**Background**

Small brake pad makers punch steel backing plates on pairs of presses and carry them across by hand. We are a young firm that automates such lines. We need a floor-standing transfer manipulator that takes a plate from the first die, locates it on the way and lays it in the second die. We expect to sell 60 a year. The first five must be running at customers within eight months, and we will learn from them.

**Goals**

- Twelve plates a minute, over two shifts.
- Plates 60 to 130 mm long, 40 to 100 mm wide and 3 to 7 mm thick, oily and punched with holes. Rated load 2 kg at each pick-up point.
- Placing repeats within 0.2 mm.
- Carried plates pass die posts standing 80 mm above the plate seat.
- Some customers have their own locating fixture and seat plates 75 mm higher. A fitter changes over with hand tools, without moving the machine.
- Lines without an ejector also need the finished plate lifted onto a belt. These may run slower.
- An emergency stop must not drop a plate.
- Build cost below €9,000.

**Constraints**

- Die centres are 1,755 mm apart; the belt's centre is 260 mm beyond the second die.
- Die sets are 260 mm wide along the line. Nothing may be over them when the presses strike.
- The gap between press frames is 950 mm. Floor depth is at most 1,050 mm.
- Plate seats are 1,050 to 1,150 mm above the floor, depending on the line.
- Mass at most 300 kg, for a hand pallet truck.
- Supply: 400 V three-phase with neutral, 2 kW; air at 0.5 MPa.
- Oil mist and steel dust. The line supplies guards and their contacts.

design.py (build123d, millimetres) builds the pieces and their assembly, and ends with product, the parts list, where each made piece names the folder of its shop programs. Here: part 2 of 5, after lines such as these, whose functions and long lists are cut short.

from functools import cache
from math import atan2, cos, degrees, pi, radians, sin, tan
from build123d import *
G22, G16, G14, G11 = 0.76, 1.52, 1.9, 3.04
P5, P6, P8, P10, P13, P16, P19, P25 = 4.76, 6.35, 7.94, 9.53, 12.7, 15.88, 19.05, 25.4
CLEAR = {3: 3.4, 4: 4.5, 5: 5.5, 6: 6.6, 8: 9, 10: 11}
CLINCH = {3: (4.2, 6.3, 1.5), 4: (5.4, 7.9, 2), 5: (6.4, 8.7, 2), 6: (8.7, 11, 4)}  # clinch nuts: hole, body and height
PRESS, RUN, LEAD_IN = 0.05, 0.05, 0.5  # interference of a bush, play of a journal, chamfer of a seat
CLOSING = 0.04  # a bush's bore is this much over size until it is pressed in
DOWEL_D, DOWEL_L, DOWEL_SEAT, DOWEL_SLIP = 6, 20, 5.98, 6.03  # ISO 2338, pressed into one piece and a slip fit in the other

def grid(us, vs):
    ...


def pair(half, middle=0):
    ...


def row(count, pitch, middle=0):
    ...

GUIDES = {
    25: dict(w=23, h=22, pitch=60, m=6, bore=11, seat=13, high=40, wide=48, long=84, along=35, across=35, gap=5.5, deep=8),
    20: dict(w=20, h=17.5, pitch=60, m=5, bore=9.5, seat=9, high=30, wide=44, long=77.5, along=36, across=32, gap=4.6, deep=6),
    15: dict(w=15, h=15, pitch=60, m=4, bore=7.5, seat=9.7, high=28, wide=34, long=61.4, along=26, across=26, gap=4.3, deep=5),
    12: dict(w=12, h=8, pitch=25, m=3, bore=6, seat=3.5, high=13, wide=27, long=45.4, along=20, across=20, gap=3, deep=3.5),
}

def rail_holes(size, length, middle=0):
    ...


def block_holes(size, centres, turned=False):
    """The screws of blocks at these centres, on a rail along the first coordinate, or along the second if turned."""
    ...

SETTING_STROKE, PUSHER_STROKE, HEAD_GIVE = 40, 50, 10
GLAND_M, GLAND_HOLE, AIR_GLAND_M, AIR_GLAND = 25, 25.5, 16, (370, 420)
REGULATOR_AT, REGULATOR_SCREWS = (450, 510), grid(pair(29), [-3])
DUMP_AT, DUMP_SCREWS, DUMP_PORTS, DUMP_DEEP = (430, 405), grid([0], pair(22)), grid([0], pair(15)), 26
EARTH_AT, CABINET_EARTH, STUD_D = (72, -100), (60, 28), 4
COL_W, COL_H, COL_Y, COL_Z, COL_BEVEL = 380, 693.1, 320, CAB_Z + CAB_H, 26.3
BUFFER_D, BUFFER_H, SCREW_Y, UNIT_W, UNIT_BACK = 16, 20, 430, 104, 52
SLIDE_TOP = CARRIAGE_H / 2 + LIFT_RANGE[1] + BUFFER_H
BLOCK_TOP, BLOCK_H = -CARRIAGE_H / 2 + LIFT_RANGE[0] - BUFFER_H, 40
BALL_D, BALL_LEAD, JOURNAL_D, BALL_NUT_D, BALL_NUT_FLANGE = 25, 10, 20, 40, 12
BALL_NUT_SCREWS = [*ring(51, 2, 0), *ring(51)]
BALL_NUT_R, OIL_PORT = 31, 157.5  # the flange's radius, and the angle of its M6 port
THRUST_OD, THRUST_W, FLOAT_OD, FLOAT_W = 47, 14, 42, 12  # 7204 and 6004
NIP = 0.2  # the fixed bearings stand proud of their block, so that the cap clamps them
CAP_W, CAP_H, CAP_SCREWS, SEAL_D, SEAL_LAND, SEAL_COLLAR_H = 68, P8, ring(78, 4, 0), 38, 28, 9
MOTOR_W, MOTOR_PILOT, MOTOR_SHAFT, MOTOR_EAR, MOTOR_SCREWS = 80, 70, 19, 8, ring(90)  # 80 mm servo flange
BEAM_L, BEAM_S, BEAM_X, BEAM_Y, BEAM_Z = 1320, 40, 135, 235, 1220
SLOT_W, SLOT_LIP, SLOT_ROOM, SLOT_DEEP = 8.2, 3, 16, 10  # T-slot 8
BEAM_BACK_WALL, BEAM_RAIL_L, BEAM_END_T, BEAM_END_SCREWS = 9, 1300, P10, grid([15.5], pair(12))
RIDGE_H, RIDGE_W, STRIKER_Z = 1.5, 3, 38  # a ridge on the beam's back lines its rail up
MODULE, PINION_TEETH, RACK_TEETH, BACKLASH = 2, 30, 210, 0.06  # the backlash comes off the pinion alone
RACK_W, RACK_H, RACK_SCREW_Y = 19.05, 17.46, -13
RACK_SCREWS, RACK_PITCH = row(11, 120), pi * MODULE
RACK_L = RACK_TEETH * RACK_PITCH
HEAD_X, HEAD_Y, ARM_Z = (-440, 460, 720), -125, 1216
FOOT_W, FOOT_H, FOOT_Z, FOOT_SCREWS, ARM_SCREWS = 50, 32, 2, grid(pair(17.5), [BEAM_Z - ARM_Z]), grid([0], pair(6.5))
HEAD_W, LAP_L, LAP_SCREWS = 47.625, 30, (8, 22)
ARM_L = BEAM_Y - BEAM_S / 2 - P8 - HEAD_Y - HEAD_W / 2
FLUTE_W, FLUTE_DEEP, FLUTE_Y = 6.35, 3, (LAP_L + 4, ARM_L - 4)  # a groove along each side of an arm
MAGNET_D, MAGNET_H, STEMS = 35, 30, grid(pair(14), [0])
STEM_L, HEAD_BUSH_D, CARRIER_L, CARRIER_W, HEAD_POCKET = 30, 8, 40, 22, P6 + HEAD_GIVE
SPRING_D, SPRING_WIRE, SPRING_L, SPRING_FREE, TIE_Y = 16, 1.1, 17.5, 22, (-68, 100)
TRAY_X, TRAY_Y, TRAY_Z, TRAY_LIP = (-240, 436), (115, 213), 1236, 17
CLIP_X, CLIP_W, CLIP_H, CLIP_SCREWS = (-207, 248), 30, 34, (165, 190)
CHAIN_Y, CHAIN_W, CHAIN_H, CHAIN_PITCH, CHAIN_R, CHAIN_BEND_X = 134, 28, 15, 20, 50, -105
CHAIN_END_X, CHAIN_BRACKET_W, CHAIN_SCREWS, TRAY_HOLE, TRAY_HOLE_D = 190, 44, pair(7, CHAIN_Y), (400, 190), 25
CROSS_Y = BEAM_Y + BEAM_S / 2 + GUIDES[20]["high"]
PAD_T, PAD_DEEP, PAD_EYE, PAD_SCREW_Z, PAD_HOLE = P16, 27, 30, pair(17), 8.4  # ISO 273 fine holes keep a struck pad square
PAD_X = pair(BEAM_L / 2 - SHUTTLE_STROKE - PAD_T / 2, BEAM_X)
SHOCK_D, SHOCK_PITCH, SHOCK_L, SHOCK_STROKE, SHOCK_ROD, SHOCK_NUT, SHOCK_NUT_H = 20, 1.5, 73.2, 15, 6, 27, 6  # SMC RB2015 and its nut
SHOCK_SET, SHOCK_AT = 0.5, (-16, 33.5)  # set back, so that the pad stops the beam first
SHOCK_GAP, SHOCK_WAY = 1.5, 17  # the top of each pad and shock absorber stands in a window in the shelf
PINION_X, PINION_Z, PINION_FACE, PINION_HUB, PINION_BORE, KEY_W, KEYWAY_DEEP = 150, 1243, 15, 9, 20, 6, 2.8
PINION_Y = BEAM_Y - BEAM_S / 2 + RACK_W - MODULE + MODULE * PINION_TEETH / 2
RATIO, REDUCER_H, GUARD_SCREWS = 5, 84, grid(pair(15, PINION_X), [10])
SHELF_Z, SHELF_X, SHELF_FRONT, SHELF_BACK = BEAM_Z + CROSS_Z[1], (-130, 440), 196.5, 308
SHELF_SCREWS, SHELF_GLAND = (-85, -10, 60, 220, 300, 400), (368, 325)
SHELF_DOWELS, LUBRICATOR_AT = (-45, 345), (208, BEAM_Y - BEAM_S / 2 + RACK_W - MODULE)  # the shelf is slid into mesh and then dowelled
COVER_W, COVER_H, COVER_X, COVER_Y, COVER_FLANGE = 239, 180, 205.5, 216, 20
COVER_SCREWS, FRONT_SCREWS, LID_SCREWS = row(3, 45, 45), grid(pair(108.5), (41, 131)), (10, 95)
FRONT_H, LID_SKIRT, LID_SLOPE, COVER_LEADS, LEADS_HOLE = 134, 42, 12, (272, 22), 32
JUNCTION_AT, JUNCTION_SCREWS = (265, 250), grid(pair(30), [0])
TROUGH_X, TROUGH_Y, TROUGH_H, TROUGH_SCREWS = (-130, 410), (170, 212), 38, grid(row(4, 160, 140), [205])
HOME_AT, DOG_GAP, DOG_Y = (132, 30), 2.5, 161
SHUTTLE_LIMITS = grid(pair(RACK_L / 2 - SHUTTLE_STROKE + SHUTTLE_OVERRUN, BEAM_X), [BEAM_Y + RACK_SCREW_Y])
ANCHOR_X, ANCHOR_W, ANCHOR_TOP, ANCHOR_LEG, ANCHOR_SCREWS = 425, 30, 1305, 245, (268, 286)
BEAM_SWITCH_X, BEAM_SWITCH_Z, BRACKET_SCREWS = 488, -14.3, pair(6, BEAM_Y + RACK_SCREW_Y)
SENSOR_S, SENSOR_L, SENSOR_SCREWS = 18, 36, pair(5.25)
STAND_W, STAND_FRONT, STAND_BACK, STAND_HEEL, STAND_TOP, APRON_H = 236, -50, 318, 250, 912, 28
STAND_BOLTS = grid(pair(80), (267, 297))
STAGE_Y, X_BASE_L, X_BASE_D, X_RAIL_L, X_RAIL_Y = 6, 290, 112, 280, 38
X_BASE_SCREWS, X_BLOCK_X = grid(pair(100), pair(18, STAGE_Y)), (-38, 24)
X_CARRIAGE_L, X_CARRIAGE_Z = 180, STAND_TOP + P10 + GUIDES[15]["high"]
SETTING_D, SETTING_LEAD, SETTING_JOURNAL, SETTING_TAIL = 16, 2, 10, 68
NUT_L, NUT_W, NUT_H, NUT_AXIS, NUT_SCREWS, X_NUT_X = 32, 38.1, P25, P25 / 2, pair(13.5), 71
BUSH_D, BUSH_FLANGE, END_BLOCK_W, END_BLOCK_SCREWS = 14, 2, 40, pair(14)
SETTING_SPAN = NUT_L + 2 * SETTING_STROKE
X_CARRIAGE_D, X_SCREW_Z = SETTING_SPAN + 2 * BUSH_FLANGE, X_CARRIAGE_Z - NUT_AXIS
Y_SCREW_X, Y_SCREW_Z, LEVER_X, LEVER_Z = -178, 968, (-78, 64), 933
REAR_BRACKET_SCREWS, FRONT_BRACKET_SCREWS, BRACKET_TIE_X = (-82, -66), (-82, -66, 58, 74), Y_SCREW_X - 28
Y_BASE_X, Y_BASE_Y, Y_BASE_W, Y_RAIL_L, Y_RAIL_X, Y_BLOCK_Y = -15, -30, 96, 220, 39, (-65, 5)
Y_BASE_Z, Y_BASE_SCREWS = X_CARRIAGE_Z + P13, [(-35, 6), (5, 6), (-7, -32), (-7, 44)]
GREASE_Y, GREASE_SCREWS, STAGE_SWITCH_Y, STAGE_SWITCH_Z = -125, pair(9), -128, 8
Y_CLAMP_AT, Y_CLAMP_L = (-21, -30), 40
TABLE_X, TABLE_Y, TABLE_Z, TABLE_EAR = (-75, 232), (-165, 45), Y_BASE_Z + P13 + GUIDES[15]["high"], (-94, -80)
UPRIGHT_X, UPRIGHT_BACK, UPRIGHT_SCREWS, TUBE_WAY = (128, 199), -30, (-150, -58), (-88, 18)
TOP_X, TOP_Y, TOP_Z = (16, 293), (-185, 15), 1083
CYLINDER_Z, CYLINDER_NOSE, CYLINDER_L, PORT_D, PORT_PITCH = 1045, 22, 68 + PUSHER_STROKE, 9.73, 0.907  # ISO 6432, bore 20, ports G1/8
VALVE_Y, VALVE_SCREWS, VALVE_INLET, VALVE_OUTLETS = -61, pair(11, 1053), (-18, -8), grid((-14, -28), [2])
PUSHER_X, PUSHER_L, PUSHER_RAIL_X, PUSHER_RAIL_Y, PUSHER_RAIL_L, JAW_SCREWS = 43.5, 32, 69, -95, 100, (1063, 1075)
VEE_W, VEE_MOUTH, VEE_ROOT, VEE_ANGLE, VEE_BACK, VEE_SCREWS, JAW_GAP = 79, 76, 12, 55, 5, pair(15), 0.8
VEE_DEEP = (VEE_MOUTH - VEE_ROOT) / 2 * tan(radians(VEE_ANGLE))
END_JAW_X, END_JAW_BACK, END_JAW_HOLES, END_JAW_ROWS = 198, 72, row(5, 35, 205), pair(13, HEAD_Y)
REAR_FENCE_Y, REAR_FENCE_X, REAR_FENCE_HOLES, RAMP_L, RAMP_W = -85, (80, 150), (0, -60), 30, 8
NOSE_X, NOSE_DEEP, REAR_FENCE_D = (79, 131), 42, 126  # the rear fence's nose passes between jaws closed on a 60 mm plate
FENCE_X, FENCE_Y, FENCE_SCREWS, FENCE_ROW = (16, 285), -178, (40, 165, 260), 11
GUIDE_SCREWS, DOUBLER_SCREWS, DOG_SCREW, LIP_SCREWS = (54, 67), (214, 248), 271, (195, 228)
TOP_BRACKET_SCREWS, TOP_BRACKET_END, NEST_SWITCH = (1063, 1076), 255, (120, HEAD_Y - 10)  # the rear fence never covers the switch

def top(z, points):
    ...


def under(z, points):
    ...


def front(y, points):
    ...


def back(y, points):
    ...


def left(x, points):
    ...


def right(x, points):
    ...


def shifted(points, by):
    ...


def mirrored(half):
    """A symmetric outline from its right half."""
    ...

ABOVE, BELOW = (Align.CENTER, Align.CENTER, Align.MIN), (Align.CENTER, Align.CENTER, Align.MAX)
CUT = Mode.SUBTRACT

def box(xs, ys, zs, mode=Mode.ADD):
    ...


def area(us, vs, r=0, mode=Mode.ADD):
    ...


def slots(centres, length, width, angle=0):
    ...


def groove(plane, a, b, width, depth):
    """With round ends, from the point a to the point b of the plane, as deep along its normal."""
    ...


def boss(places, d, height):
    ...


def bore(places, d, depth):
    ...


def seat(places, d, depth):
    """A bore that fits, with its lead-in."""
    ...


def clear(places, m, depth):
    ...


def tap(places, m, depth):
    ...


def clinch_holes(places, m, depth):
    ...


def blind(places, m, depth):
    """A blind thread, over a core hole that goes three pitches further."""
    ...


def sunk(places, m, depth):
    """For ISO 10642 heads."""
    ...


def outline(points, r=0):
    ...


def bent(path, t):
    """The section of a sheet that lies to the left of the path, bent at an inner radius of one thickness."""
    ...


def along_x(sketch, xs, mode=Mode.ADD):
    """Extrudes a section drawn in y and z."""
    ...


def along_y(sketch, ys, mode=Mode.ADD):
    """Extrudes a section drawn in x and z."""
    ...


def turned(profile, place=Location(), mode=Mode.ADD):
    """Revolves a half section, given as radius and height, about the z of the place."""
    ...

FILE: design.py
def make_drive_shelf():
    rear, (x0, x1), (gx, gy) = CROSS_Y + P13, SHELF_X, SHELF_GLAND
    wide = COVER_X - COVER_W / 2
    with BuildPart() as part:
        extrude(outline([(x0, SHELF_FRONT), (x1, SHELF_FRONT), (x1, rear), (gx + 24, rear), (gx + 24, gy + 24), (gx - 24, gy + 24),
                         (gx - 24, SHELF_BACK), (wide, SHELF_BACK), (wide, rear), (x0, rear)], 3), P10)
        with BuildSketch() as windows:
            for x, inward in zip(PAD_X, (1, -1)):
                face = x - inward * PAD_T / 2
                for long, across in ((PAD_T + SHOCK_NUT_H, PAD_EYE), (SHOCK_SET + SHOCK_L, SHOCK_WAY)):
                    area((face - inward * SHOCK_GAP, face + inward * (long + SHOCK_GAP)), pair(across / 2, CROSS_Y + SHOCK_AT[0]))
            fillet(windows.vertices(), 3)
        extrude(amount=P10, mode=CUT)
        seat(top(P10, [(PINION_X, PINION_Y)]), MOTOR_PILOT, P10)
        bore(top(P10, [SHELF_GLAND]), GLAND_HOLE, P10)
        sunk(under(0, shifted(MOTOR_SCREWS, (PINION_X, PINION_Y))), 6, P10)
        clear(top(P10, grid(SHELF_SCREWS, [CROSS_Y + P13 / 2])), 6, P10)
        tap(top(P10, TROUGH_SCREWS + shifted(JUNCTION_SCREWS, JUNCTION_AT)), 4, P10)
        tap(top(P10, grid([ANCHOR_X], ANCHOR_SCREWS)), 5, P10)
        seat(top(P10, grid(SHELF_DOWELS, [CROSS_Y + P13 / 2])), DOWEL_SLIP, P10)
        tap(top(P10, SHUTTLE_LIMITS), 8, P10)  # M8 x 1
        tap(top(P10, [LUBRICATOR_AT]), 10, P10)  # M10 x 1
        blind(back(SHELF_BACK, [(COVER_X + x, P10 / 2) for x in COVER_SCREWS]), 4, 8)
    return part.part


def tooth_gap():
    """Between two involute teeth of 20 degrees, about +x."""
    pitch = MODULE * PINION_TEETH / 2
    base, root, tip = pitch * cos(radians(20)), pitch - 1.25 * MODULE, pitch + MODULE + 0.2
    roll = lambda r: ((r / base) ** 2 - 1) ** 0.5
    involute = lambda r: roll(r) - atan2(roll(r), 1)
    half = lambda r: (pi * MODULE / 2 + BACKLASH) / (2 * pitch) + involute(r) - involute(pitch)
    flank = [(r * cos(half(r)), r * sin(half(r))) for r in (base + (tip - base) * (k / 5) ** 1.5 for k in range(6))]
    foot = (root * cos(half(base)), root * sin(half(base)))
    with BuildSketch() as sketch:
        with BuildLine():
            for side in (1, -1):
                Spline(*[(x, side * y) for x, y in flank])
            Polyline(flank[0], foot, (foot[0], -foot[1]), (flank[0][0], -flank[0][1]))
            Line(flank[-1], (flank[-1][0], -flank[-1][1]))
        make_face()
    return sketch.sketch


def make_pinion():
    tip, r, high = MODULE * (PINION_TEETH / 2 + 1), PINION_BORE / 2, PINION_FACE + PINION_HUB
    with BuildPart() as part:
        turned([(r, 0), (tip, 0), (tip, PINION_FACE), (20, PINION_FACE), (20, high), (r + 0.5, high), (r, high - 0.5)])
        with BuildSketch():
            with PolarLocations(0, PINION_TEETH):
                add(tooth_gap())
        extrude(amount=PINION_FACE, mode=CUT)
        box((0, r + KEYWAY_DEEP), pair(KEY_W / 2), (0, high), CUT)  # DIN 6885 keyway
        tap(right(20, [(0, PINION_FACE + PINION_HUB / 2)]), 5, 10)
    return part.part


def make_drive_cover():
    half, near, far = COVER_W / 2, 0, SHELF_BACK + G14 - COVER_Y
    with BuildPart() as part:
        extrude(bent([(half - COVER_FLANGE, near), (half, near), (half, far), (-half, far), (-half, near), (COVER_FLANGE - half, near)], G14), COVER_H)
        box((COVER_SCREWS[0] - 10, COVER_SCREWS[-1] + 10), (far - G14, far), (-P10 - 2, 0))
        box(pair(half), (far - 8, far), (COVER_H - 2.5, COVER_H), CUT)  # clears the lid's bend
        clear(back(far, grid(COVER_SCREWS, [-P10 / 2])), 4, G14)
        clinch_holes(back(far, grid(LID_SCREWS, [COVER_H - 14])) + front(0, FRONT_SCREWS), 4, G14)
        bore(right(half, shifted([COVER_LEADS], (-COVER_Y, 0))), LEADS_HOLE, G14)
    return part.part


def make_drive_lid():
    far = SHELF_BACK + 2 * G14 - COVER_Y
    with BuildPart() as part:
        along_x(bent([(far, -22), (far, G14), (-4, G14), (-4 - LID_SKIRT * tan(radians(LID_SLOPE)), G14 - LID_SKIRT)], G14), pair(COVER_W / 2))
        clear(back(far, grid(LID_SCREWS, [-14])), 4, G14)
    return part.part


def make_drive_front():
    with BuildPart() as part:
        with BuildSketch(Plane.XZ):
            area(pair(COVER_W / 2), (6, 6 + FRONT_H), 2)
        extrude(amount=G16)
        clear(front(-G16, FRONT_SCREWS), 4, G16)
    return part.part


HOME_HOLES = [(HOME_AT[0] + x, HOME_AT[1]) for x in SENSOR_SCREWS]


def make_cable_trough():
    near, far = TROUGH_Y
    with BuildPart() as part:
        along_x(bent([(near, TROUGH_H), (near, -G14), (far, -G14)], G14), TROUGH_X)
        clear(under(-G14, TROUGH_SCREWS), 4, G14)
        clinch_holes(front(near, HOME_HOLES), 3, G14)
    return part.part


ANCHOR_RISE = ANCHOR_TOP - SHELF_Z - P10


def make_chain_anchor():
    with BuildPart() as part:
        along_x(bent([(CHAIN_Y - CHAIN_W / 2, ANCHOR_RISE - P5), (ANCHOR_LEG, ANCHOR_RISE - P5), (ANCHOR_LEG, 0), (ANCHOR_SCREWS[1] + 9, 0)], P5),
                pair(ANCHOR_W / 2))
        clear(top(P5, grid([0], ANCHOR_SCREWS)), 5, P5)
        tap(top(ANCHOR_RISE, grid([0], CHAIN_SCREWS)), 3, P5)
        tap(top(ANCHOR_RISE, grid([0], BRACKET_SCREWS)), 4, P5)
    return part.part


def make_switch_bracket():
    reach = BEAM_SWITCH_X - ANCHOR_X
    with BuildPart() as part:
        along_y(bent([(reach, -42), (reach, P5), (-8, P5)], P5), pair(12))
        clear(top(P5, grid([0], [y - sum(BRACKET_SCREWS) / 2 for y in BRACKET_SCREWS])), 4, P5)
        tap(right(reach, grid(SENSOR_SCREWS, [BEAM_SWITCH_Z])), 3, P5)
    return part.part


# Beam and heads
def beam_section():
    half = BEAM_S / 2
    with BuildSketch() as sketch:
        Rectangle(BEAM_S, BEAM_S)
        area((-half, SLOT_DEEP - half - 2), pair(SLOT_W / 2), mode=CUT)
        area((SLOT_LIP - half, SLOT_DEEP - half), pair(SLOT_ROOM / 2), mode=CUT)
        area((SLOT_DEEP - half + 5, half - BEAM_BACK_WALL), pair(half - 5), 2, CUT)
        fillet(sketch.vertices().filter_by(lambda v: abs(v.Y) > half - 1), 1.5)
        fillet(sketch.vertices().filter_by(lambda v: abs(v.Y) < SLOT_ROOM / 2 + 0.1), 0.5)
        area((half, half + RIDGE_H), pair(RIDGE_W / 2, -(GUIDES[20]["w"] + RIDGE_W) / 2))
    return sketch.sketch


def make_beam():
    half = BEAM_S / 2
    with BuildPart() as part:
        along_x(beam_section(), pair(BEAM_L / 2))
        tap(back(half, grid(rail_holes(20, BEAM_RAIL_L), [0])), 5, BEAM_BACK_WALL)
        tap(top(half, grid(RACK_SCREWS, [RACK_SCREW_Y])), 5, half - SLOT_ROOM / 2 + 0.5)
        blind(left(-BEAM_L / 2, BEAM_END_SCREWS) + right(BEAM_L / 2, BEAM_END_SCREWS), 5, 19)
    return part.part


def make_beam_end():
    half, rear = BEAM_S / 2, CROSS_Y - BEAM_Y - 2
    with BuildPart() as part:
        along_x(outline([(-half, -half), (rear, -half), (rear, STRIKER_Z), (half, STRIKER_Z), (0, half), (-half, half)], 2), (0, BEAM_END_T))
        clear(right(BEAM_END_T, BEAM_END_SCREWS), 5, BEAM_END_T)
    return part.part


def make_rack():
    """The teeth point to the back; the origin is under the middle of the front face."""
    line, slope = RACK_W - MODULE, tan(radians(20))
    half = lambda y: RACK_PITCH / 4 + (y - line) * slope
    with BuildPart() as part:
        with BuildSketch():
            area(pair(RACK_L / 2), (0, RACK_W))
            with Locations(*grid(row(RACK_TEETH, RACK_PITCH), [0])):
                Polygon(*mirrored([(half(y), y) for y in (line - 1.25 * MODULE, RACK_W + 0.5)]), align=None, mode=CUT)
        extrude(amount=RACK_H)
        sunk(top(RACK_H, grid(RACK_SCREWS, [RACK_SCREW_Y + BEAM_S / 2])), 5, RACK_H)
    return part.part


def make_chain_tray():
    with BuildPart() as part:
        along_x(bent([(TRAY_Y[0], TRAY_LIP), (TRAY_Y[0], 0), (TRAY_Y[1], 0), (TRAY_Y[1], TRAY_LIP)], G14), TRAY_X)
        clear(top(G14, grid(CLIP_X, CLIP_SCREWS)), 4, G14)
        clear(top(G14, grid([CHAIN_END_X], CHAIN_SCREWS)), 3, G14)
        clear(top(G14, [(HOME_AT[0], DOG_Y)]), 4, G14)
        bore(top(G14, [TRAY_HOLE]), TRAY_HOLE_D, G14)
    return part.part


def make_centre_dog():  # stands under the trough's switch at mid-stroke
    with BuildPart() as part:
        with BuildSketch():
            Rectangle(P16, P16)
        extrude(amount=SHELF_Z + HOME_AT[1] - SENSOR_L + 6 - DOG_GAP - TRAY_Z - G14)
        blind(under(0, [(0, 0)]), 4, 10)
    return part.part


BEAM_FACE = BEAM_Y - BEAM_S / 2


def make_tray_clip():
    with BuildPart() as part:
        along_x(bent([(0, -CLIP_H), (0, 0), (CLIP_SCREWS[0] - 10 - BEAM_FACE, 0)], P5), pair(CLIP_W / 2))
        chamfer(part.edges().filter_by(Axis.Y).group_by(Axis.Z)[0], 4)
        clear(front(-P5, [(0, BEAM_Z - TRAY_Z)]), 5, P5)
        tap(top(0, [(0, y - BEAM_FACE) for y in CLIP_SCREWS]), 4, P5)
    return part.part


CHAIN_BRACKET_SCREWS = grid(pair(15), [BEAM_Z - TRAY_Z])


def make_chain_bracket():
    with BuildPart() as part:
        along_x(bent([(0, -CLIP_H), (0, 0), (CHAIN_Y - CHAIN_W / 2 - BEAM_FACE, 0)], G11), pair(CHAIN_BRACKET_W / 2))
        clear(front(-G11, CHAIN_BRACKET_SCREWS), 5, G11)
        tap(top(0, [(0, y - BEAM_FACE) for y in CHAIN_SCREWS]), 3, G11)
    return part.part


def make_arm_foot():
    with BuildPart() as part:
        with BuildSketch(Plane.XZ):
            area(pair(FOOT_W / 2), pair(FOOT_H / 2, FOOT_Z), 3)
        extrude(amount=P8)
        clear(front(-P8, FOOT_SCREWS), 5, P8)
        sunk(back(0, ARM_SCREWS), 5, P8)
    return part.part


def make_arm():
    with BuildPart() as part:
        with BuildSketch(Plane.XZ):
            Rectangle(P19, P25)
        extrude(amount=-ARM_L)
        box(pair(P19), (0, LAP_L), (-P25, 0), CUT)
        for x in (-P19 / 2, P19 / 2 - FLUTE_DEEP):
            groove(Plane.YZ.offset(x), *grid(FLUTE_Y, [0]), FLUTE_W, FLUTE_DEEP)
        clear(top(P25 / 2, grid([0], LAP_SCREWS)), 5, P25 / 2)
        blind(back(ARM_L, ARM_SCREWS), 5, 14)
    return part.part


def make_head_block():
    half = HEAD_W / 2
    with BuildPart() as part:
        with BuildSketch():
            area(pair(half), (-half, half + LAP_L - 0.5))
        extrude(amount=P25)
        box(pair(HEAD_W), (half, half + LAP_L), (P25 / 2, P25), CUT)
        bore(under(0, [(0, 0)]), CARRIER_L + 1, HEAD_POCKET)
        bore(under(0, [(0, 0)]), SPRING_D + 1, P6 + SPRING_L)
        seat(top(P25, STEMS), HEAD_BUSH_D, P25 - HEAD_POCKET)
        tap(under(0, [(0, half + y) for y in LAP_SCREWS]), 5, P25 / 2)
    return part.part


def make_head_bush():
    r, big, deep, flange = (DOWEL_SLIP + CLOSING) / 2, (HEAD_BUSH_D + PRESS) / 2, P25 - HEAD_POCKET - 0.2, STEM_L - P25
    with BuildPart() as part:
        turned([(r, -flange), (5.5, -flange), (5.5, 0), (big, 0), (big, deep - 0.3), (big - 0.3, deep), (r + 0.3, deep), (r, deep - 0.3)])
    return part.part


def make_magnet_carrier():  # its two stems keep the magnet, and so the plate, from turning
    with BuildPart() as part:
        with BuildSketch():
            SlotOverall(CARRIER_L, CARRIER_W)
        extrude(amount=P6)
        seat(top(P6, STEMS), DOWEL_SEAT, P6)
        sunk(top(P6, [(0, 0)]), 6, P6)
    return part.part


def make_head_spring():
    # The coil is drawn as the tube that it fills when fitted
    with BuildPart() as part:
        with BuildSketch():
            Circle(SPRING_D / 2)
            Circle(SPRING_D / 2 - SPRING_WIRE, mode=CUT)
        extrude(amount=SPRING_L)
    return part.part


# Station: stand
STAND_IN_W, STAND_H = STAND_W - 2 * P10, STAND_TOP - P10 - COL_Z


def make_stand_foot():
    with BuildPart() as part:
        with BuildSketch():
            Rectangle(STAND_IN_W, STAND_BACK - STAND_HEEL)
        extrude(amount=P19)
        clear(top(P19, shifted(STAND_BOLTS, (0, -(STAND_BACK + STAND_HEEL) / 2))), 8, P19)
    return part.part


def make_stand_cheek():
    nose = STAND_FRONT + P6
    with BuildPart() as part:
        along_x(outline([(STAND_HEEL, 0), (STAND_BACK, 0), (STAND_BACK, STAND_H), (nose, STAND_H), (nose, STAND_H + P10 - APRON_H), (STAND_HEEL, 44)]),
                pair(P10 / 2))
    return part.part


def make_stand_top():
    with BuildPart() as part:
        with BuildSketch():
            area(pair(STAND_W / 2), (STAND_FRONT + P6, STAND_BACK))
        extrude(amount=P10)
        bore(top(P10, STAND_BOLTS), 20, P10)  # for the key of the bolts below
        tap(top(P10, X_BASE_SCREWS), 6, P10)
    return part.part


def make_stand_apron():
    with BuildPart() as part:
        with BuildSketch(Plane.XZ):
            area(pair(STAND_W / 2), (-APRON_H, 0))
        extrude(amount=-P6)
    return part.part


# Station: crossed stages
END_BLOCK_X = pair(X_CARRIAGE_D / 2 + P13 / 2, X_NUT_X)
X_RAILS, Y_RAILS = pair(X_RAIL_Y, STAGE_Y), pair(Y_RAIL_X, Y_BASE_X)
X_BLOCKS, Y_BLOCKS = grid(X_BLOCK_X, X_RAILS), grid(Y_RAILS, Y_BLOCK_Y)
END_BLOCK_HOLES = grid(END_BLOCK_X, [STAGE_Y + y for y in END_BLOCK_SCREWS])
X_BLOCK_SINK, DATUM_OFFSET = 5.1, (GUIDES[15]["w"] + DOWEL_D) / 2
X_DATUMS, Y_DATUMS = grid(pair(90), [X_RAILS[1] + DATUM_OFFSET]), grid([Y_RAILS[0] + DATUM_OFFSET], pair(75, Y_BASE_Y))
X_NUT_HOLES = [(X_NUT_X, STAGE_Y + y) for y in NUT_SCREWS]
GREASE_HOLES = [(Y_BASE_X, GREASE_Y + y) for y in GREASE_SCREWS]
STAGE_SWITCH_HOLES = [(STAGE_SWITCH_Y + y, STAGE_SWITCH_Z) for y in SENSOR_SCREWS]


def make_x_base():
    with BuildPart() as part:
        with BuildSketch():
            area(pair(X_BASE_L / 2), pair(X_BASE_D / 2, STAGE_Y), 3)
        extrude(amount=P10)
        tap(top(P10, grid(rail_holes(15, X_RAIL_L), X_RAILS)), 4, P10)
        seat(top(P10, X_DATUMS), DOWEL_SEAT, P10)
        sunk(top(P10, X_BASE_SCREWS), 6, P10)
        sunk(under(0, END_BLOCK_HOLES), 5, P10)
    return part.part


def make_end_block():
    with BuildPart() as part:
        with BuildSketch():
            Rectangle(P13, END_BLOCK_W)
        extrude(amount=P25)
        eye = [(0, X_SCREW_Z - STAND_TOP - P10)]
        seat(right(P13 / 2, eye) + left(-P13 / 2, eye), BUSH_D, P13)
        blind(under(0, grid([0], END_BLOCK_SCREWS)), 5, 12)
    return part.part


def make_setting_bush():
    r, big, deep = (SETTING_JOURNAL + CLOSING) / 2, (BUSH_D + PRESS) / 2, P13 - 0.2
    with BuildPart() as part:
        turned([(r, -deep), (big - 0.5, -deep), (big, 0.5 - deep), (big, 0), (10, 0), (10, BUSH_FLANGE), (r + 0.5, BUSH_FLANGE), (r, BUSH_FLANGE - 0.5)])
    return part.part


SETTING_END, SETTING_FLAT, THREAD_HALF = SETTING_SPAN / 2 + SETTING_TAIL, 40, SETTING_SPAN / 2 - 0.15


def make_setting_screw():
    """It has a flat for the set screw of the knob or wheel."""
    # The thread is drawn plain at its major diameter
    r, journal, half = SETTING_D / 2, (SETTING_JOURNAL - RUN) / 2, THREAD_HALF
    stub = -half - BUSH_FLANGE - P13
    with BuildPart() as part:
        turned([(0, stub), (journal - 0.5, stub), (journal, stub + 0.5), (journal, -half), (r - 1, -half), (r, 1 - half), (r, half - 1), (r - 1, half),
                (journal, half), (journal, SETTING_END - 0.5), (journal - 0.5, SETTING_END), (0, SETTING_END)])
        box((4, r), pair(r), (SETTING_END - SETTING_FLAT, SETTING_END), CUT)
    return part.part


def make_setting_nut():
    with BuildPart() as part:
        with BuildSketch(Plane.YZ):
            area(pair(NUT_W / 2), (NUT_AXIS - NUT_H, NUT_AXIS))
        extrude(amount=NUT_L / 2, both=True)
        tap(right(NUT_L / 2, [(0, 0)]), SETTING_D, NUT_L)
        blind(top(NUT_AXIS, grid([0], NUT_SCREWS)), 5, 10)
    return part.part


def make_x_carriage():
    half = X_CARRIAGE_D / 2
    with BuildPart() as part:
        with BuildSketch():
            area(pair(X_CARRIAGE_L / 2), pair(half, STAGE_Y))
        extrude(amount=P13)
        clear(top(P13, block_holes(15, X_BLOCKS)), 4, P13)
        bore(top(P13, block_holes(15, X_BLOCKS)), 8, X_BLOCK_SINK)
        clear(top(P13, X_NUT_HOLES), 5, P13)
        tap(top(P13, Y_BASE_SCREWS), 6, P13)
        blind(front(STAGE_Y - half, grid(FRONT_BRACKET_SCREWS, [P13 / 2])) + back(STAGE_Y + half, grid(REAR_BRACKET_SCREWS, [P13 / 2])), 5, 10)
    return part.part


Y_EYE = (Y_SCREW_X, Y_SCREW_Z - X_CARRIAGE_Z)
BRACKET_BACK = [(-80, P13 - 0.3), (-90, 22), (Y_SCREW_X + 28, 22), (Y_SCREW_X + 16, Y_EYE[1] + 16), (BRACKET_TIE_X - 8, Y_EYE[1] + 16), (BRACKET_TIE_X - 8, 0)]
TIE_EYE = (BRACKET_TIE_X, Y_EYE[1])


def make_front_bracket():
    """Carries the handwheel's screw and the two clamp levers."""
    drop = LEVER_Z - X_CARRIAGE_Z
    with BuildPart() as part:
        with BuildSketch(Plane.XZ):
            Polygon(*BRACKET_BACK, (82, 0), (82, P13 - 0.3), align=None)
            for x in LEVER_X:
                area(pair(10, x), (drop - 9, 6), 4)
        extrude(amount=P13)
        seat(back(0, [Y_EYE]), BUSH_D, P13)
        clear(front(-P13, grid(FRONT_BRACKET_SCREWS, [P13 / 2])), 5, P13)
        clear(front(-P13, [TIE_EYE]), 6, P13)
        tap(front(-P13, grid(LEVER_X, [drop])), 6, P13)
    return part.part


def make_rear_bracket():
    with BuildPart() as part:
        along_y(outline([*BRACKET_BACK, (-58, 0), (-58, P13 - 0.3)]), (0, P13))
        seat(front(0, [Y_EYE]), BUSH_D, P13)
        clear(back(P13, grid(REAR_BRACKET_SCREWS, [P13 / 2])), 5, P13)
        clear(back(P13, [TIE_EYE]), 6, P13)
    return part.part


def make_bracket_tie():  # keeps the brackets from spreading when the nut meets its stop
    half = X_CARRIAGE_D / 2
    with BuildPart() as part:
        with BuildSketch(Plane.XZ):
            Rectangle(P13, P13)
        extrude(amount=half, both=True)
        blind(front(-half, [(0, 0)]) + back(half, [(0, 0)]), 6, 15)
    return part.part

def make_y_base():
    with BuildPart() as part:
        with BuildSketch():
            area(pair(Y_BASE_W / 2, Y_BASE_X), pair(Y_RAIL_L / 2, Y_BASE_Y), 2)
        extrude(amount=P13)
        tap(top(P13, grid(Y_RAILS, rail_holes(15, Y_RAIL_L, Y_BASE_Y)) + GREASE_HOLES), 4, P13)
        seat(top(P13, Y_DATUMS), DOWEL_SEAT, P13)
        sunk(top(P13, Y_BASE_SCREWS), 6, P13)
        blind(right(Y_BASE_X + Y_BASE_W / 2, STAGE_SWITCH_HOLES), 3, 7)
    return part.part


def make_switch_spacer():
    with BuildPart() as part:
        with BuildSketch(Plane.YZ):
            area(pair(P19 / 2), (0, P16))
        extrude(amount=P16)
        clear(right(P16, grid(SENSOR_SCREWS, [STAGE_SWITCH_Z])), 3, P16)
    return part.part


NUT_ARM_T = 12.5


def make_nut_arm():
    """From the nut of the handwheel's screw over the lower carriage to the table; the origin is on the screw's axis."""
    seat, over, high = -NUT_AXIS, Y_BASE_Z + 2 - Y_SCREW_Z, TABLE_Z - Y_SCREW_Z
    post, knee = (TABLE_EAR[0] - 7 - Y_SCREW_X, TABLE_EAR[1] + 7 - Y_SCREW_X), NUT_W / 2 + 2
    with BuildPart() as part:
        along_y(outline([(-NUT_W / 2, seat - NUT_ARM_T), (knee + 14, seat - NUT_ARM_T), (knee + 14, over), (post[1], over), (post[1], high), (post[0], high),
                         (post[0], over + 14), (knee, over + 14), (knee, seat), (-NUT_W / 2, seat)]), pair(P16 / 2))
        clear(under(seat - NUT_ARM_T, grid(NUT_SCREWS, [0])), 5, NUT_ARM_T)
        blind(top(high, [(x - Y_SCREW_X, 0) for x in TABLE_EAR]), 5, 12)
    return part.part


# Station: table and nest
UPRIGHT_HOLES = grid([x + P10 / 2 for x in UPRIGHT_X], UPRIGHT_SCREWS)
UPRIGHT_Z = TABLE_Z + P10
UPRIGHT_H, TOP_BRACKET_Y = TOP_Z - UPRIGHT_Z, TABLE_Y[0] + P13 / 2


def make_station_table():
    with BuildPart() as part:
        with BuildSketch():
            area(TABLE_X, TABLE_Y, 4)
            area((TABLE_EAR[0] - 8, TABLE_X[0] + 10), pair(12, STAGE_Y), 4)
        extrude(amount=P10)
        clear(top(P10, block_holes(15, Y_BLOCKS, True)), 4, P10)
        clear(top(P10, grid(TABLE_EAR, [STAGE_Y]) + UPRIGHT_HOLES), 5, P10)
        tap(top(P10, [Y_CLAMP_AT]), 8, P10)
    return part.part


def upright():
    with BuildPart() as part:
        with BuildSketch(Plane.YZ):
            area((TABLE_Y[0], UPRIGHT_BACK), (0, UPRIGHT_H))
        extrude(amount=P10)
        blind(top(UPRIGHT_H, grid([P10 / 2], UPRIGHT_SCREWS)) + under(0, grid([P10 / 2], UPRIGHT_SCREWS)), 5, 12)
        bore(left(0, [TUBE_WAY]), 18, P10)  # for the air tubes
    return part.part


def make_left_upright():
    with BuildPart() as part:
        add(upright())
        bore(left(0, [(HEAD_Y, CYLINDER_Z - UPRIGHT_Z)]), CYLINDER_NOSE + 0.4, P10)
        clear(left(0, [(VALVE_Y, z - UPRIGHT_Z) for z in VALVE_SCREWS]), 3, P10)
    return part.part


def make_right_upright():
    with BuildPart() as part:
        add(upright())
        bore(left(0, [(HEAD_Y, CYLINDER_Z - UPRIGHT_Z)]), 29, P10)
        clear(left(0, [(TOP_BRACKET_Y, z - UPRIGHT_Z) for z in TOP_BRACKET_SCREWS]), 4, P10)
    return part.part


def make_top_bracket():
    end = TOP_BRACKET_END - UPRIGHT_X[1] - P10
    with BuildPart() as part:
        along_y(outline([(0, -26), (end + 7, -26), (end + 7, 0), (end - 7, 0), (end - 7, -15), (26, -15), (16, 0), (0, 0)]), pair(P13 / 2))
        blind(left(0, [(0, z - TOP_Z) for z in TOP_BRACKET_SCREWS]), 4, 9)
        blind(top(0, [(end, 0)]), 5, 12)
    return part.part


FENCE_HOLES = grid(FENCE_SCREWS, [FENCE_Y + P13 / 2])
NEST_SCREWS = UPRIGHT_HOLES + [(TOP_BRACKET_END, TOP_BRACKET_Y)]


def make_nest_plate():
    with BuildPart() as part:
        with BuildSketch():
            area(TOP_X, TOP_Y, 5)
            area((TOP_X[0] - 10, PUSHER_X - PUSHER_L / 2 + PUSHER_STROKE + 4), pair(8, HEAD_Y), 3, CUT)
        extrude(amount=P8)
        sunk(top(P8, NEST_SCREWS), 5, P8)
        clear(top(P8, FENCE_HOLES), 5, P8)
        tap(top(P8, grid(rail_holes(12, PUSHER_RAIL_L, PUSHER_RAIL_X), [PUSHER_RAIL_Y])), 3, P8)
        tap(top(P8, grid(END_JAW_HOLES, END_JAW_ROWS) + grid(REAR_FENCE_X, REAR_FENCE_HOLES)), 6, P8)
        tap(top(P8, [NEST_SWITCH]), 8, P8)
    return part.part


PUSHER_SEAT, PUSHER_T = TOP_Z - GUIDES[12]["high"] - CYLINDER_Z, 11
PUSHER_HOLES = block_holes(12, [(0, PUSHER_RAIL_Y - HEAD_Y)])


def make_pusher_bracket():
    """The origin is on the piston rod's axis."""
    end, high = PUSHER_RAIL_Y - HEAD_Y + 15, TOP_Z - 2 - CYLINDER_Z
    with BuildPart() as part:
        with BuildSketch(Plane.YZ) as side:
            Polygon((-11, -11), (11, -11), (11, PUSHER_SEAT - PUSHER_T), (end, PUSHER_SEAT - PUSHER_T), (end, PUSHER_SEAT), (11, PUSHER_SEAT), (11, high),
                    (-11, high), align=None)
            fillet(side.vertices().filter_by(lambda v: v.X == 11 and 0 < v.Y < high), 5)
        extrude(amount=PUSHER_L / 2, both=True)
        tap(right(PUSHER_L / 2, [(0, 0)]), 8, PUSHER_L)
        blind(left(-PUSHER_L / 2, [(0, z - CYLINDER_Z) for z in JAW_SCREWS]), 4, 10)
        clear(top(PUSHER_SEAT, PUSHER_HOLES), 3, PUSHER_T)
    return part.part


VEE_Z = P8 + JAW_GAP
VEE_HOLES = grid(VEE_SCREWS, [VEE_Z + P8 / 2])


def make_pusher_jaw():
    with BuildPart() as part:
        along_x(outline(mirrored([(7, JAW_SCREWS[0] - 7 - TOP_Z), (7, VEE_Z), (22, VEE_Z), (22, P8 + 12)]), 1.5), (-P8, 0))
        clear(left(-P8, [(0, z - TOP_Z) for z in JAW_SCREWS] + VEE_HOLES), 4, P8)
    return part.part


def vee(behind, side):
    """Its root is at the origin, and it opens to this side along x. The flanks are steeper than the friction of both jaws together."""
    half = [(VEE_ROOT / 2, 0), (VEE_MOUTH / 2, VEE_DEEP), (VEE_W / 2, VEE_DEEP), (VEE_W / 2, -behind)]
    return outline([(side * x, -side * y) for y, x in mirrored(half[::-1])], 0.5)


def make_pusher_vee():
    with BuildPart() as part:
        extrude(vee(VEE_BACK, 1), P8, dir=(0, 0, 1))
        blind(left(-VEE_BACK, grid(VEE_SCREWS, [P8 / 2])), 4, 9)
    return part.part


def make_end_jaw():
    with BuildPart() as part:
        with BuildSketch():
            add(vee(END_JAW_BACK, -1))
            slots([(END_JAW_HOLES[3] - END_JAW_X, y - HEAD_Y) for y in END_JAW_ROWS], 44, CLEAR[6])
        extrude(amount=P6)
    return part.part


def make_rear_fence():
    near, far = REAR_FENCE_X[0] - 15, REAR_FENCE_X[1] + 15
    start, end = NOSE_X
    with BuildPart() as part:
        with BuildSketch():
            add(outline([(start, RAMP_W), (start + RAMP_L, 0), (end, 0), (end, NOSE_DEEP), (far, NOSE_DEEP), (far, REAR_FENCE_D), (near, REAR_FENCE_D),
                         (near, NOSE_DEEP), (start, NOSE_DEEP)], 4))
            slots(grid(REAR_FENCE_X, [83]), 70, CLEAR[6], 90)
        extrude(amount=P6)
    return part.part


FENCE_FRONT_HOLES = grid((*GUIDE_SCREWS, *DOUBLER_SCREWS, DOG_SCREW), [FENCE_ROW])


def make_front_fence():
    with BuildPart() as part:
        along_x(outline([(0, 0), (P13, 0), (P13, P19), (0, P19)]), FENCE_X)
        blind(under(0, grid(FENCE_SCREWS, [P13 / 2])), 5, 10)
        tap(front(0, FENCE_FRONT_HOLES), 4, P13)
        blind(top(P19, grid(LIP_SCREWS, [P13 / 2])), 4, 8)
    return part.part


def make_entry_guide():
    with BuildPart() as part:
        with BuildSketch(Plane.XZ):
            area((5, 139), pair(9), 2)
            slots([(46, 0)], 62, 4.8)
            slots([(100, 0)], 26, 4.8)
        extrude(amount=P5)
    return part.part


def make_fence_doubler():
    with BuildPart() as part:
        with BuildSketch(Plane.XZ):
            area((DOUBLER_SCREWS[0] - 7, DOUBLER_SCREWS[1] + 7), (0.5 - FENCE_ROW, 8), 2)
        extrude(amount=P5)
        clear(front(-P5, grid(DOUBLER_SCREWS, [0])), 4, P5)
    return part.part


def make_stop_dog():
    with BuildPart() as part:
        along_y(outline([(-12, -FENCE_ROW), (12, -FENCE_ROW), (12, 3), (8, 7), (-12, 7)]), (-P5, 0))
        clear(front(-P5, [(0, 0)]), 4, P5)
    return part.part


def make_fence_lip():
    with BuildPart() as part:
        with BuildSketch():
            area((LIP_SCREWS[0] - 20, LIP_SCREWS[1] + 17), (0, P13), 2)
        extrude(amount=G14)
        clear(top(G14, grid(LIP_SCREWS, [P13 / 2])), 4, G14)
    return part.part


# Standard fasteners
KEY = {3: 2.5, 4: 3, 5: 4, 6: 5, 8: 6, 10: 8}


def hexagon(across, zs, mode=Mode.ADD):
    with BuildSketch(Plane.XY.offset(zs[0])) as sketch:
        RegularPolygon(across / 2, 6, major_radius=False)
    extrude(sketch.sketch, zs[1] - zs[0], mode=mode)


def screw(name, m, length, head, key, deep):
    tip, crown = min(0.12 * m, 0.6), head[-1][1]
    with BuildPart() as part:
        turned([(0, -length), (m / 2 - tip, -length), (m / 2, tip - length), *head, (0, crown)])
        hexagon(key, (crown - deep, crown), CUT)
    part.part.label = f"{name} M{m}x{length}"
    return part.part


@cache
def cap(m, length):
    r = {3: 5.5, 4: 7, 5: 8.5, 6: 10, 8: 13, 10: 16}[m] / 2
    return screw("ISO4762", m, length, [(m / 2, 0), (r, 0), (r, 0.9 * m), (r - 0.09 * m, m)], KEY[m], 0.55 * m)


@cache
def button(m, length):
    r, h = 0.95 * m, 0.55 * m
    return screw("ISO7380", m, length, [(m / 2, 0), (r, 0), (r, 0.15 * h), (0.9 * r, 0.4 * h), (0.42 * r, h)], {3: 2, 4: 2.5, 5: 3}[m], 0.6 * h)


@cache
def flat_head(m, length):
    return screw("ISO10642", m, length, [(m / 2, -0.62 * m), (1.12 * m, 0)], {4: 2.5, 5: 3, 6: 4, 8: 5}[m], 0.44 * m)


@cache
def grub(m, length):
    return screw("ISO4026", m, length, [(m / 2, 0)], m / 2, 0.45 * m)


def nut(name, m, across, high):
    with BuildPart() as part:
        hexagon(across, (0, high))
        bore(top(high, [(0, 0)]), m, high)
    part.part.label = name
    return part.part


def nylon_nut(m, across, high, whole):
    with BuildPart() as part:
        add(nut("", m, across, high))
        turned([(m / 2, high), (0.47 * across, high), (0.4 * across, whole), (m / 2, whole)])
    part.part.label = f"ISO10511 M{m}"
    return part.part


@cache
def clinch_nut(m):
    shank, body, high = CLINCH[m]
    with BuildPart() as part:
        turned([(m / 2, -0.9), (shank / 2, -0.9), (shank / 2, 0), (body / 2, 0), (body / 2, high), (m / 2, high)])
    part.part.label = f"CLINCH M{m}"
    return part.part


def make_stud(length):
    with BuildPart() as part:
        turned([(0, 0), (STUD_D / 2, 0), (STUD_D / 2, length - 0.5), (STUD_D / 2 - 0.5, length), (0, length)])
    part.part.label = f"STUD M{STUD_D}x{length}"
    return part.part


def washer(name, inner, outer, high):
    with BuildPart() as part:
        turned([(inner / 2, 0), (outer / 2, 0), (outer / 2, high), (inner / 2, high)])
    part.part.label = name
    return part.part


@cache
def make_dowel(d=DOWEL_D, length=DOWEL_L):
    r, edge = d / 2, d / 10
    with BuildPart() as part:
        turned([(0, 0), (r - edge, 0), (r, edge), (r, length - edge), (r - edge, length), (0, length)])
    part.part.label = f"ISO2338 {d}x{length}"
    return part.part


def make_head_stem():
    """A hardened dowel with a thread in its end, ISO 8735."""
    with BuildPart() as part:
        add(make_dowel(DOWEL_D, STEM_L))
        blind(top(STEM_L, [(0, 0)]), 4, 6)
    return part.part


def make_t_nut():
    with BuildPart() as part:
        along_x(outline(mirrored([(7.3, 0.7 - SLOT_DEEP), (7.3, -SLOT_LIP), (3.9, -SLOT_LIP), (3.9, -0.6)])), pair(6))
        tap(top(0, [(0, 0)]), 5, SLOT_DEEP)
    return part.part


# Guides, bearings and drives
def rail_section(size, play=0):
    half, h = GUIDES[size]["w"] / 2 + play, GUIDES[size]["h"]
    return outline(mirrored([(half, 0), (half, 0.4 * h + play), (half - 0.12 * h, 0.5 * h + play), (half - 0.12 * h, 0.62 * h - play), (half, 0.72 * h - play),
                             (half, h + play)]))


def make_rail(size, length):
    g = GUIDES[size]
    with BuildPart() as part:
        along_x(rail_section(size), pair(length / 2))
        holes = top(g["h"], grid(rail_holes(size, length), [0]))
        clear(holes, g["m"], g["h"])
        bore(holes, g["bore"], g["h"] - g["seat"])
    return part.part


@cache
def make_block(size, oiler=0):
    g = GUIDES[size]
    with BuildPart() as part:
        box(pair(0.35 * g["long"]), pair(g["wide"] / 2), (g["gap"], g["high"]))
        box(pair(g["long"] / 2), pair(g["wide"] / 2 - 0.5), (g["gap"], g["high"] - 0.8))  # end caps with wipers
        if oiler:
            box((g["long"] / 2, g["long"] / 2 + oiler), pair(g["wide"] / 2 - 3), (g["gap"], g["high"] - 0.8))  # oil cartridge
        along_x(rail_section(size, 0.04), pair(g["long"]), CUT)
        tap(top(g["high"], block_holes(size, [(0, 0)])), g["m"], g["deep"])
    return part.part


def make_inner_ring(d, shoulder, wide):
    return washer("", d, shoulder, wide)


def make_outer_ring(shoulder, outer, wide):
    r, land = shoulder / 2 + 0.05, outer / 2 - 4
    with BuildPart() as part:
        turned([(r, 0.3), (land, 0.3), (land, 0), (outer / 2, 0), (outer / 2, wide), (land, wide), (land, wide - 0.3), (r, wide - 0.3)])
    return part.part


LOCKNUT_H, SCREW_TAIL, MOTOR_REACH = 11, 70, 35


def make_ball_screw():
    """25 x 10, rolled, with a journal turned at each end; the origin is the top of the fixed bearings."""
    # The ball groove is left out
    r, journal, end = BALL_D / 2, JOURNAL_D / 2, SLIDE_TOP - BLOCK_TOP + 0.5 - NIP
    with BuildPart() as part:
        turned([(0, -SCREW_TAIL), (8, -SCREW_TAIL), (8.5, 0.5 - SCREW_TAIL), (8.5, -44), (journal, -44), (journal, SEAL_COLLAR_H), (r, SEAL_COLLAR_H), (r, end),
                (journal, end), (journal, end + FLOAT_W), (journal - 0.5, end + FLOAT_W + 0.5), (0, end + FLOAT_W + 0.5)])
    return part.part


NUT_PORT = Rot(0, 0, OIL_PORT) * right(BALL_NUT_R, [(0, -BALL_NUT_FLANGE / 2)])[0]


def make_ball_nut():
    r, body = BALL_D / 2 + 0.04, (BALL_NUT_D - RUN) / 2
    with BuildPart() as part:
        turned([(r, -BALL_NUT_FLANGE), (BALL_NUT_R, -BALL_NUT_FLANGE), (BALL_NUT_R, 0), (body, 0), (body, 72), (body - 1, 73), (r, 73)])
        box(pair(40), pair(24), pair(80), Mode.INTERSECT)
        clear(top(0, BALL_NUT_SCREWS), 6, BALL_NUT_FLANGE)
        tap([NUT_PORT], 6, 8)
        bore([NUT_PORT], 2, BALL_NUT_R - r + 1)
    return part.part


def make_oil_fitting():
    with BuildPart() as part:
        hexagon(9, (0, 12))
        boss(under(0, [(0, 0)]), 6, 6)
        bore(top(12, [(0, 0)]), 2, 18)
    return part.part


def make_lubricator():
    """Its nozzle ends over the rack's teeth."""
    with BuildPart() as part:
        turned([(1, -11.5), (2, -11.5), (2, -9), (5, -9), (5, 0), (8, 0), (8, 8), (11, 14), (11, 112), (9, 114), (0, 114), (0, 0), (1, 0)])
    return part.part


def make_locknut():
    with BuildPart() as part:
        turned([(JOURNAL_D / 2, 0), (14, 0), (14, -1), (16, -2), (16, -LOCKNUT_H), (JOURNAL_D / 2, -LOCKNUT_H)])
        with Locations((0, 0, -LOCKNUT_H)), PolarLocations(16, 4):
            Box(4, 4, LOCKNUT_H, align=ABOVE, mode=CUT)
    return part.part


def make_coupling():
    with BuildPart() as part:
        turned([(MOTOR_SHAFT / 2, 0), (20, 0), (20, 18), (18, 18), (18, 32), (20, 32), (20, 50), (8.5, 50), (8.5, 25), (MOTOR_SHAFT / 2, 25)])
    return part.part


def make_servo(length):
    """750 W, 80 mm flange; the shaft points along +z."""
    half = MOTOR_W / 2
    with BuildPart() as part:
        with BuildSketch():
            RectangleRounded(MOTOR_W, MOTOR_W, 4)
        extrude(amount=-MOTOR_EAR)
        with BuildSketch(Plane.XY.offset(-MOTOR_EAR)):
            Rectangle(MOTOR_W, MOTOR_W)
            with Locations(*grid(pair(half), pair(half))):
                RectangleRounded(29, 29, 6, mode=CUT)
        extrude(amount=MOTOR_EAR + 20 - length)
        boss(under(20 - length, [(0, 0)]), 72, 20)  # encoder
        boss(top(0, [(0, 0)]), MOTOR_PILOT - RUN, 3)
        box((half, half + 16), pair(12), (-48, -26))  # power and brake plug
        box((30, half + 12), pair(9), (2 - length, 18 - length))  # encoder plug
        clear(top(0, MOTOR_SCREWS), 6, MOTOR_EAR)
        bore(top(3, [(0, 0)]), MOTOR_SHAFT + 0.1, 63)
    return part.part


def make_servo_shaft():
    with BuildPart() as part:
        turned([(0, -59.95), (MOTOR_SHAFT / 2, -59.95), (MOTOR_SHAFT / 2, MOTOR_REACH - 0.5), (MOTOR_SHAFT / 2 - 0.5, MOTOR_REACH), (0, MOTOR_REACH)])
    return part.part


def make_reducer_case():
    with BuildPart() as part:
        for z, high in ((0, 14), (REDUCER_H - 28, 28)):
            with BuildSketch(Plane.XY.offset(z)):
                RectangleRounded(MOTOR_W, MOTOR_W, 4)
            extrude(amount=high)
        boss(top(0, [(0, 0)]), 76, REDUCER_H)
        boss(under(0, [(0, 0)]), MOTOR_PILOT - RUN, 3)
        bore(top(REDUCER_H, [(0, 0)]), MOTOR_PILOT, 3.5)
        bore(top(REDUCER_H, [(0, 0)]), 30.1, REDUCER_H - 30)
        bore(under(-3, [(0, 0)]), PINION_BORE + 0.1, 40)
        tap(under(0, MOTOR_SCREWS) + top(REDUCER_H, MOTOR_SCREWS), 6, 14)
    return part.part


def make_reducer_output():
    tip, r = PINION_Z - SHELF_Z - P10, PINION_BORE / 2
    with BuildPart() as part:
        turned([(0, tip), (r - 0.5, tip), (r, tip + 0.5), (r, 30.05), (15, 30.05), (15, 45), (0, 45)])
        box((0, r + 2.5), pair(KEY_W / 2 - 0.02), (tip + 1, tip + PINION_FACE + PINION_HUB))  # key 6 x 6
    return part.part


def make_reducer_input():
    with BuildPart() as part:
        turned([(0, 45.05), (15, 45.05), (15, REDUCER_H - 5), (MOTOR_SHAFT / 2, REDUCER_H - 5), (MOTOR_SHAFT / 2, 48), (0, 48)])
    return part.part


def make_buffer():
    with BuildPart() as part:
        turned([(0, -9), (3, -9), (3, 0), (BUFFER_D / 2, 0), (BUFFER_D / 2, BUFFER_H - 2), (BUFFER_D / 2 - 2, BUFFER_H), (0, BUFFER_H)])
    return part.part


def make_shock_body():
    r, neck, deep = SHOCK_D / 2, SHOCK_ROD / 2 + RUN, 14 + SHOCK_STROKE
    with BuildPart() as part:
        turned([(0, -SHOCK_L), (r - 1, -SHOCK_L), (r, 1 - SHOCK_L), (r, 0), (neck, 0), (neck, -8), (6.5, -8), (6.5, -deep), (0, -deep)])
    return part.part


def make_shock_plunger():
    r = SHOCK_ROD / 2
    with BuildPart() as part:
        turned([(0, -14), (6.46, -14), (6.46, -8), (r, -8), (r, SHOCK_STROKE - 0.2), (r - 0.2, SHOCK_STROKE), (0, SHOCK_STROKE)])
    return part.part


def chain_links():
    """The pins of the links: along the tray, round the bend, and sagging back to the anchor."""
    low, end = TRAY_Z + G14 + CHAIN_H / 2, ANCHOR_TOP + CHAIN_H / 2
    start, stop, high = CHAIN_END_X - 12, ANCHOR_X - 12, low + 2 * CHAIN_R
    path = Wire([Line((start, low), (CHAIN_BEND_X, low)), ThreePointArc((CHAIN_BEND_X, low), (CHAIN_BEND_X - CHAIN_R, low + CHAIN_R), (CHAIN_BEND_X, high)),
                 Spline((CHAIN_BEND_X, high), (70, high - 13), (240, end + 3), (stop, end), tangents=((1, 0), (1, 0)))])
    count = round(path.length / CHAIN_PITCH)
    return [(path @ (k / count)) for k in range(count + 1)]


def make_drag_chain():
    pins, half, h = chain_links(), CHAIN_W / 2, CHAIN_H / 2
    links = [Pos((a + b) / 2) * Rot(0, 0, degrees(atan2(b.Y - a.Y, b.X - a.X))) for a, b in zip(pins, pins[1:])]
    ends = [(pins[0].X, pins[0].Y), (pins[-1].X, pins[-1].Y)]
    with BuildSketch() as plates:
        with Locations(*links):
            Rectangle(CHAIN_PITCH - 4, CHAIN_H - 0.1)
        with Locations(*pins):
            Circle(h - 2)
        for x, z in ends:
            area((x + 1, x + 20), pair(h, z))
    with BuildSketch() as bars:
        with Locations(*[link * Pos(0, side * (h - 0.85)) for link in links for side in (-1, 1)]):
            Rectangle(CHAIN_PITCH - 4, 1.6)
        for x, z in ends:
            area((x + 1, x + 20), (z - h, z - h + 2))
    with BuildPart() as part:
        for side in (-1, 1):
            along_y(plates.sketch, pair(1.25, side * (half - 1.25)))
        along_y(bars.sketch, pair(half - 2.5))
        for x, z in ends:
            clear(top(z - h + 2, grid([x + 12], [y - CHAIN_Y for y in CHAIN_SCREWS])), 3, 2)
    return part.part


def make_magnet():
    with BuildPart() as part:
        turned([(0, -MAGNET_H), (8, -MAGNET_H), (8, 0.5 - MAGNET_H), (14, 0.5 - MAGNET_H), (14, -MAGNET_H), (MAGNET_D / 2 - 0.5, -MAGNET_H),
                (MAGNET_D / 2, 0.5 - MAGNET_H), (MAGNET_D / 2, 0), (0, 0)])
        tap(top(0, [(0, 0)]), 6, 12)
    return part.part


# Air
CYLINDER_X, CYLINDER_PORTS, PISTON_AT = UPRIGHT_X[0] + P10, (9, CYLINDER_L - 9), (28, 40)
ROD_TIP = PUSHER_X - CYLINDER_X
REEDS = [sum(PISTON_AT) / 2 + x for x in (0, PUSHER_STROKE)]
ALONG_X, ALONG_Y = Rot(0, 90, 0), Rot(90, 0, 0)


def make_cylinder_barrel():
    nose = CYLINDER_NOSE / 2
    with BuildPart() as part:
        turned([(4.05, -20), (nose, -20), (nose, 0), (13.5, 0), (13.5, 22), (10.8, 22), (10.8, CYLINDER_L - 22), (13.5, CYLINDER_L - 22), (13.5, CYLINDER_L),
                (0, CYLINDER_L),
                (0, PISTON_AT[1] + PUSHER_STROKE), (10, PISTON_AT[1] + PUSHER_STROKE), (10, PISTON_AT[0]), (4.05, PISTON_AT[0])], ALONG_X)
        for x in REEDS:
            box(pair(9, x), pair(3), (10.2, 13.5))  # reed switches
            turned([(10.5, x - 3), (11.5, x - 3), (11.5, x + 3), (10.5, x + 3)], ALONG_X)  # and their bands
        tap(front(-13.5, grid(CYLINDER_PORTS, [0])), PORT_D, 7)
    return part.part


def make_piston_rod():
    with BuildPart() as part:
        turned([(0, ROD_TIP), (3.4, ROD_TIP), (4, ROD_TIP + 0.6), (4, PISTON_AT[0]), (9.96, PISTON_AT[0]), (9.96, PISTON_AT[1]), (0, PISTON_AT[1])], ALONG_X)
    return part.part


def make_flow_control():
    with BuildPart() as part:
        turned([(2, -6), (PORT_D / 2, -6), (PORT_D / 2, 0), (7, 0), (7, 13), (3, 13), (3, 17), (5, 17), (5, 22), (0, 22), (0, 6), (2, 6)])
        boss(front(0, [(0, 6)]), 9, 17)
    return part.part


def make_valve():
    with BuildPart() as part:
        box((-36, 0), pair(11), pair(18))
        for x in (-4, -7):
            box((x - 1, x), (-11, -10), pair(18), CUT)
        bore(back(11, [VALVE_INLET]), 6, 6)  # push-in ports
        bore(front(-11, VALVE_OUTLETS), 4, 6)
        tap(right(0, [(0, z - sum(VALVE_SCREWS) / 2) for z in VALVE_SCREWS]), 3, 10)
    return part.part


def make_valve_coil():
    with BuildPart() as part:
        with BuildSketch(Plane.YZ.offset(-36)):
            RectangleRounded(24, 36, 3)
        extrude(amount=-15)
    return part.part


def make_regulator():
    """Filter regulator on its wall bracket, G1/4; the wall is at x = 0."""
    with BuildPart() as part:
        box((-2, 0), pair(36), (-10, 8))
        box((-44, -2), pair(20), (-8, 44))
        turned([(0, -75), (4, -75), (4, -66), (13, -60), (17, -50), (17, -8), (0, -8)], Pos(-24, 0, 0))
        turned([(0, 44), (15, 44), (15, 52), (13, 54), (13, 68), (0, 68)], Pos(-24, 0, 0))
        boss(front(-20, [(-24, 10)]) + back(20, [(-24, 10)]), 14, 14)
        box((-38, -10), (34, 62), (-4, 24))  # lockable shut-off that vents the line
        boss(top(24, [(-24, 48)]), 24, 12)
        clear(left(-2, REGULATOR_SCREWS), 4, 2)
    return part.part


def make_dump_valve():
    with BuildPart() as part:
        box((0, DUMP_DEEP), pair(14), pair(30))
        box((2, DUMP_DEEP - 2), pair(11), (-62, -30))  # coil
        boss(back(14, [(DUMP_DEEP / 2, 0)]), 12, 20)  # silencer
        bore(right(DUMP_DEEP, DUMP_PORTS), 6, 6)
        tap(left(0, DUMP_SCREWS), 4, 8)
    return part.part


def make_gauge():
    with BuildPart() as part:
        turned([(0, 0), (7, 0), (7, 4), (16, 4), (16, 24), (14, 24), (14, 23), (0, 23)], Pos(-44, 0, 28) * Rot(0, -90, 0))
    return part.part


# Hand wheels, levers and fittings
KNOB_SET = 12


def make_knob():
    with BuildPart() as part:
        turned([(0, 53), (SETTING_JOURNAL / 2, 53), (SETTING_JOURNAL / 2, 0), (11, 0), (11, 26), (16, 28), (18, 30), (18, 74), (16, 76), (0, 76)])
        with Locations((0, 0, 29)), PolarLocations(19, 16):
            Cylinder(2, 50, align=ABOVE, mode=CUT)
        tap(right(11, [(0, KNOB_SET + 9)]), 5, 9)
    return part.part


def make_handwheel():
    with BuildPart() as part:
        turned([(SETTING_JOURNAL / 2, 0), (11, 0), (11, 27), (30, 30), (30, 44), (22, 44), (22, 48), (0, 48), (0, 46), (SETTING_JOURNAL / 2, 46)])
        with Locations((0, 0, 42)):
            Torus(33, 7.5)
        tap(right(11, [(0, KNOB_SET)]), 5, 9)
    return part.part


def make_wheel_cap():
    with BuildPart() as part:
        turned([(0, 48), (22, 48), (22, 49), (19, 51), (0, 51)])
    return part.part


def make_wheel_handle():
    """Folded across the wheel's face."""
    with BuildPart() as part:
        turned([(0, -14), (3, -13), (5, -9), (5.5, 14), (4, 23), (0, 23)], Pos(0, 0, 56.4) * ALONG_X)
        boss(top(47, [(29, 0)]), 13, 14)
        add([make_handwheel(), make_wheel_cap()], mode=CUT)
    return part.part
